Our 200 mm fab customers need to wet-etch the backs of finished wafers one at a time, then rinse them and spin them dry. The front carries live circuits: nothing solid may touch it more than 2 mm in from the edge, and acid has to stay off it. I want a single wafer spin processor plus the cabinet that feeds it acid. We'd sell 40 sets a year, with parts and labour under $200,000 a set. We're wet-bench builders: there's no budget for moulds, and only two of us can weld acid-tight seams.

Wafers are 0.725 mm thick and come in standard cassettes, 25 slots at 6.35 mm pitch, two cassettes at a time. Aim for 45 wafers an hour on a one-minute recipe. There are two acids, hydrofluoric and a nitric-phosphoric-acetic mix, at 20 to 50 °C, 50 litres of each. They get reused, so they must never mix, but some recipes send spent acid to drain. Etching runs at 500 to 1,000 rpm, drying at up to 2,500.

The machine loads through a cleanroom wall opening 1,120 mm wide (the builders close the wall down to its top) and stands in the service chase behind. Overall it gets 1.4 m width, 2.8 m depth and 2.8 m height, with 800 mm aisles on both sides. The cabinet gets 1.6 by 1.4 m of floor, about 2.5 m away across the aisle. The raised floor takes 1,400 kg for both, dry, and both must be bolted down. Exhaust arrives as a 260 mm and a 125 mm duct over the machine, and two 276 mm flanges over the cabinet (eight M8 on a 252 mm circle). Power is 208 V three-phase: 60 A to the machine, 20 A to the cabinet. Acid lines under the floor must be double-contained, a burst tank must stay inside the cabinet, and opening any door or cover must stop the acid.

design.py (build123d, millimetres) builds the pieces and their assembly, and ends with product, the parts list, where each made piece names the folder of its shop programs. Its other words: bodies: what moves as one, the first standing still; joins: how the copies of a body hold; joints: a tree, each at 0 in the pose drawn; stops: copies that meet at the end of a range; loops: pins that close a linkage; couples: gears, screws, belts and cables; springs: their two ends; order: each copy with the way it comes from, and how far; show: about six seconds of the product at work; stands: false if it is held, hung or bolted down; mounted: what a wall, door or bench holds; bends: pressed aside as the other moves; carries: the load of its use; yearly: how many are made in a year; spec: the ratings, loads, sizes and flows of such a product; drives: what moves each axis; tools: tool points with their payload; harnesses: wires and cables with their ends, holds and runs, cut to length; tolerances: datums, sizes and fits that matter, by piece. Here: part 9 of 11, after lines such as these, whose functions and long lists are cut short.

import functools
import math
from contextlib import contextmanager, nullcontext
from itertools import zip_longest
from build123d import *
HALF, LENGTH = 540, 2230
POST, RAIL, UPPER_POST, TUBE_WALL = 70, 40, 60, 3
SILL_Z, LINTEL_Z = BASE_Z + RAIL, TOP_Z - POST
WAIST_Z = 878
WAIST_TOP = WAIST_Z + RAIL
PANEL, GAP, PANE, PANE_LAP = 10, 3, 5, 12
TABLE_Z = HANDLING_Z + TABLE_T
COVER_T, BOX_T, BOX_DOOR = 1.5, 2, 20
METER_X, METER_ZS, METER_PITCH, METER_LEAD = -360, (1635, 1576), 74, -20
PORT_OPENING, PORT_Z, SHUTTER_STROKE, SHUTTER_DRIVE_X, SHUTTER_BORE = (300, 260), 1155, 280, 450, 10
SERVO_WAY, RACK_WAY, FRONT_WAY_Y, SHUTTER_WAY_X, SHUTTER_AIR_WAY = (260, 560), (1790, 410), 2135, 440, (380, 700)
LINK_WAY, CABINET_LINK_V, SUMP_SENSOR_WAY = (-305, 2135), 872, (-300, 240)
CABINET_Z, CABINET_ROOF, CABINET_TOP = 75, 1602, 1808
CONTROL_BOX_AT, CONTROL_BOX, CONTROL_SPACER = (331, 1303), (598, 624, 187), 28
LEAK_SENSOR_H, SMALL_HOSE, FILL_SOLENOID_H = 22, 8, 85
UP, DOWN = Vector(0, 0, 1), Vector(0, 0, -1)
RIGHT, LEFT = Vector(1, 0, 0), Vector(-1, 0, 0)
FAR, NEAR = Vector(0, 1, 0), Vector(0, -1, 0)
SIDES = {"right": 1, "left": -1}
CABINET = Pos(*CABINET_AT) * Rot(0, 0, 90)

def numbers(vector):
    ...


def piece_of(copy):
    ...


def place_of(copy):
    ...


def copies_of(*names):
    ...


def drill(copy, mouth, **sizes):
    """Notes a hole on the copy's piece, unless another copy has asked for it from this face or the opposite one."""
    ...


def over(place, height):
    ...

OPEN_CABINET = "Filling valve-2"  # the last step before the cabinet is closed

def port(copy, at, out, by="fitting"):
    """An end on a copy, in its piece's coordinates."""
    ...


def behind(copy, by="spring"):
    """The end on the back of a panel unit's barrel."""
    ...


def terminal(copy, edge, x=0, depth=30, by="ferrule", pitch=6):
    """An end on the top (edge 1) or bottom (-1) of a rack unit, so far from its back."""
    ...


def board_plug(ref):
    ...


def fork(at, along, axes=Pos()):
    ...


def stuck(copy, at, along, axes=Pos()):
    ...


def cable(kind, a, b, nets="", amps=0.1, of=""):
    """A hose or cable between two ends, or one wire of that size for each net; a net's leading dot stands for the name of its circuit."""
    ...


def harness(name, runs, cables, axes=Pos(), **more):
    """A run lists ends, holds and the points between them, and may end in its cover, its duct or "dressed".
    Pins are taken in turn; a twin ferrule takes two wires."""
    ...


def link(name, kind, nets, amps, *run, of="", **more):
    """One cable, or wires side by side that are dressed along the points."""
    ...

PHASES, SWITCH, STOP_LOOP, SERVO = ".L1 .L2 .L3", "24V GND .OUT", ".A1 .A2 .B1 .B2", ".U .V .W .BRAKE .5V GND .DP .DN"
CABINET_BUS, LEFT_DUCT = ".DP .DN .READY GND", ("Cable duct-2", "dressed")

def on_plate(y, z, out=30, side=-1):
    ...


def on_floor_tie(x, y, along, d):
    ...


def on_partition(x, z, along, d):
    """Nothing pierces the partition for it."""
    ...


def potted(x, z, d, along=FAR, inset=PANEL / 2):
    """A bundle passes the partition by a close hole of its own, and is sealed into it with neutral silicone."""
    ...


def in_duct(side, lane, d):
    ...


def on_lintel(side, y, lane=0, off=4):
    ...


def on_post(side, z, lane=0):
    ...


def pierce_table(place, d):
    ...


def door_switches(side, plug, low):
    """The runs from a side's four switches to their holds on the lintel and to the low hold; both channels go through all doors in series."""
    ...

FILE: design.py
def wire_interlocks():
    doors, sensors, low, split = board_plug("J2"), board_plug("J4"), on_floor_tie(-425, 1720, FAR, 17), fork(on_plate(1990, 225, 100), UP)
    lintel, runs, cables = door_switches(-1, doors, low)
    meters, post = [meter_plug(copy) for copy in copies_of("Exhaust meter")[:2]], [on_post(-1, z) for z in (1850, 1480, 1100, 420)]
    leak, (x, z) = port("Leak sensor-1", UP * LEAK_SENSOR_H, UP, "M8") | {"fitted_in_place": True}, SUMP_SENSOR_WAY
    harness("Left interlocks",
            [*runs, [*lintel, on_lintel(-1, 150), *post, (-425, 70, 300), *in_duct(-1, 1, 16), low, on_floor_tie(-330, 1900, FAR, 17), split, "ties"],
             [split, doors], [split, sensors],
             *[[meter, post[1]] for meter in meters], [leak, potted(x, z, 6), (-400, 1620, 180), low]],
            [*cables, cable("4x0.25 cable", sensors, meters[0], "FUSED_24V GND FUSED_24V .1", of="EXHAUST"),
             cable("4x0.25 cable", sensors, meters[1], "FUSED_24V GND .1 .2", of="EXHAUST"),
             cable("3x0.25 cable", sensors, leak, "FUSED_24V GND SUMP_OUT")], after="End panel-1")

    doors, panel, low, split = board_plug("J3"), board_plug("J5"), on_floor_tie(415, 1700, FAR, 17), fork(on_plate(2110, 225, 100), UP)
    lintel, runs, cables = door_switches(1, doors, low)
    lamp, key, stop, relay = behind("Amber annunciator-1"), behind("Key switch-1"), behind("Stop button-1"), terminal("Safety relay-1", -1, 0, 95)
    ioniser, post = port("Ioniser controller-1", (0, -8, 0), DOWN, "M8"), [on_post(1, z) for z in (1780, 1640, 1400, 900, 420)]
    harness("Right interlocks",
            [*runs, [*lintel, on_lintel(1, 150), *post, (440, 90, 280), *in_duct(1, 0, 18), low, on_floor_tie(415, 2080, FAR, 17),
                     stuck("Rack floor-1", (-100, 2215, SILL_Z + 12), LEFT),
                     split, "ties"],
             [split, doors], [split, panel], [split, relay], [ioniser, stuck("End panel-1", (100, 14, 1846), RIGHT), (400, 25, 1846), post[0]],
             [lamp, (396, 20, 1737), post[1]],
             [key, (435, 60, 1520), post[2]], [stop, (406, 20, 1494), post[2]]],
            [*cables, cable("2x0.5 cable", panel, key, "FUSED_24V KEY"), cable("2x0.5 cable", panel, lamp, "KEY GND"),
             cable("2x0.5 cable", panel, ioniser, "FUSED_24V GND", 0.85),
             cable("4x0.25 cable", relay, stop, STOP_LOOP, of="SERVICE_STOP")], after="End panel-1")
    link("Ioniser cable", "4x0.25 cable", ".24V GND .SYNC .ALARM", 0.4, port("Ioniser bar-1", (375, 0, 22), RIGHT, "M8"),
         *[on_lintel(1, y, 1) for y in (1560, 1000, 500, 130)],
         stuck("End panel-1", (380, 14, 1900), LEFT), stuck("End panel-1", (100, 14, 1880), LEFT),
         port("Ioniser controller-1", (0, 8, 0), DOWN, "M8"), of="IONISER")

    rail, lintel = terminal("Terminal set-2", -1, pitch=12), [on_lintel(-1, y, 1, 7.5) for y in (130, 660, 1200, 1600)]
    fans = [port(f"{name} filter module-1", (-390, y, 0), DOWN, "M12 power") for name, y in (("Process", -340), ("Load", -130))]
    floor, post, duct = on_floor_tie(-402, 1750, NEAR, 15), [on_post(-1, z, 1) for z in (440, 1150, 1880)], in_duct(-1, 0, 20)[::-1]
    harness("Fan cables", [[rail, on_plate(1860, 190, 90), floor, duct[0], "ties"],
                           [*duct, (-415, 60, 270), post[0], "ties", *LEFT_DUCT], [*post, *lintel, "ties"],
                           [lintel[1], fans[0]], [lintel[3], (-430, 1780, 1945), fans[1]]],
            [cable("3x2.5 cable", rail, fan, ".L1 .L2 PE", amps, "CONTROL") for fan, amps in zip(fans, (1.6, 0.8))])


def wire_rack_doors():
    """Both switches lie in series in an input of the safety relay that the key can't bridge: an open rack door trips the main breaker."""
    relay, hold = terminal("Safety relay-1", 1, 0, 40, pitch=5), stuck("Handling deck-1", (-370, 1860, WAIST_TOP - 5), FAR)
    ends = [port(copy, (0, -side * 9, 12), NEAR * side, "lead") for copy, side in zip(copies_of("Door switch")[-2:], SIDES.values())]
    across = [on_partition(x, 820, LEFT, 5) for x in (330, 0, -300)]
    harness("Rack door interlocks",
            [[ends[0], *across, hold], [ends[1], hold], [hold, on_plate(2040, 690, 190), on_plate(2085, 645, 70), relay, "ties"]],
            [cable("4x0.25 cable", relay, end, f".A{k} .A{k + 1} .B{k} .B{k + 1}", 0.02, "RACK") for k, end in enumerate(ends)],
            after=ends[1]["on"])


def wire_front():
    hole = Pos(0, FRONT_WAY_Y)
    pierce_table(hole, 20)
    drill("Front panel-1", place_of("Touch screen-1"), d=20, depth=PANEL)
    screen, stop, relay = port("Touch screen-1", (0, 0, 0), DOWN,
                               "M12 12") | {"exit": numbers(DOWN)}, behind("Stop button-2"), terminal("Safety relay-1", 1, 0, 60)
    bus, inputs = terminal("Machine controller-1", 1, -60, 60, "RJ45"), terminal("Machine controller-1", 1, -110, 90, pitch=4)
    top, split = stuck("Front panel-1", (0, LENGTH - 8, 1540), DOWN), fork(on_plate(FRONT_WAY_Y + 5, 870, 10), LEFT)
    shutters = [port(copy, (0, -side * (SHUTTER_STROKE / 2 + 75), 14), NEAR * side, "lead")
                for copy, side in zip(copies_of("Shutter cylinder"), SIDES.values())]
    harness("Front cables",
            [[screen, top], [stop, stuck("Front panel-1", (150, LENGTH - 4, 1660), LEFT), top],
             *[[end, stuck("Front panel-1", (side * 400, LENGTH - 3, 1620), LEFT * side),
                stuck("Front panel-1", (side * 90, LENGTH - 3, 1620), LEFT * side), top] for end, side in zip(shutters, SIDES.values())],
             [top, stuck("Front panel-1", (0, LENGTH - 8, 1100), DOWN), over(hole, TABLE_Z).position, over(hole, WAIST_TOP).position, split,
              "grey sleeve"], [split, on_plate(2080, 875, 60), bus], [split, inputs],
             [split, on_plate(2165, 780, 60), on_plate(2130, 635, 75), relay]],
            [cable("Cat6", bus, screen), cable("2x0.5 cable", inputs, screen, "24V GND", 1.3),
             cable("4x0.25 cable", relay, stop, STOP_LOOP, of="FRONT_STOP"),
             *[cable("3x0.25 cable", inputs, end, "24V .OPEN .SHUT", of=f"{label.upper()}_SHUTTER") for end, label in zip(shutters, SIDES)]])


def wire_shutters():
    """Both shutters' safety switches lie in series in the robot's two-channel safety input: it has no torque while a port is open."""
    plug, split = terminal("Robot controller-1", 1, 130, 110, "pluggable 3.81"), fork(on_plate(2110, 700, 110, 1), DOWN)
    runs, cables = [[split, plug, "ties"]], []
    for k, side in enumerate(SIDES.values()):
        end, hole = port(f"Shutter cylinder-{k + 1}", (0, side * SHUTTER_STROKE / 2, 28), UP, "M8"), Pos(side * SHUTTER_WAY_X, FRONT_WAY_Y - 35)
        pierce_table(hole, 16)
        rail = [stuck("Cross rail-8", (x, LENGTH - POST - 3, WAIST_Z + 10), LEFT * side) for x in ((320,) if side > 0 else (-300, 100))]
        runs.append([end, over(hole, TABLE_Z).position, over(hole, WAIST_TOP).position, *rail, split])
        cables.append(cable("4x0.25 cable", plug, end, f".A{k} .A{k + 1} .B{k} .B{k + 1}", 0.02, "PORT"))
    harness("Shutter interlocks", runs, cables)


def in_cabinet(copy):
    return (CABINET.inverse() * place_of(copy)).position


def panel_units(u, z=(0, CABINET_TOP)):
    """The lamps, buttons and meters on the cabinet's front within these limits."""
    return [copy for copy in copies_of(*PANEL_NETS) if -100 < (at := in_cabinet(copy)).Y < 100 and u[0] < at.X < u[1] and z[0] < at.Z < z[1]]


PANEL_NETS = dict.fromkeys(("Red button", "Green button", "Yellow button", "White annunciator", "Buzzer", "Toggle switch"), ".1 .2") | dict.fromkeys(
    ("Panel meter", "Panel timer", "Flow display"), "24V GND .SIGNAL") | {"Exhaust meter": "24V GND .1 .2", "Stop button": STOP_LOOP}


def fan_out(source, groups, relay=None):
    """From each hold a branch goes to a fork behind its group of panel units, and on to each of them; a stop button is wired to the relay."""
    runs, wires = [], []
    for *lead, units in groups:
        u, v, z = sum(map(in_cabinet, units), Vector()) / len(units)
        split = fork((u, v + 120, z), NEAR, CABINET)
        runs.append([*lead, split, "ties"])
        for copy in units:
            end = meter_plug(copy) if piece_of(copy) == "Exhaust meter" else behind(copy)
            runs.append([split, end])
            wires.append(cable("0.25 mm2", relay if piece_of(copy) == "Stop button" else source, end, PANEL_NETS[piece_of(copy)], 0.05,
                               copy.upper().replace(" ", "_").replace("-", "")))
    return runs, wires


def meter_plug(copy):
    return port(copy, (METER_LEAD, 0, 0), DOWN, "JST PH 4") | {"fitted_in_place": True, "keyed": "label"}


def cabinet_harness(name, runs, cables):
    harness(name, runs, cables, CABINET, after=OPEN_CABINET)


def on_box(name, v, z, along, off=5):
    return stuck(f"{name} box-1", (-BOX_T - off - CONTROL_SPACER * (name == "Control"), v, z), along, CABINET)
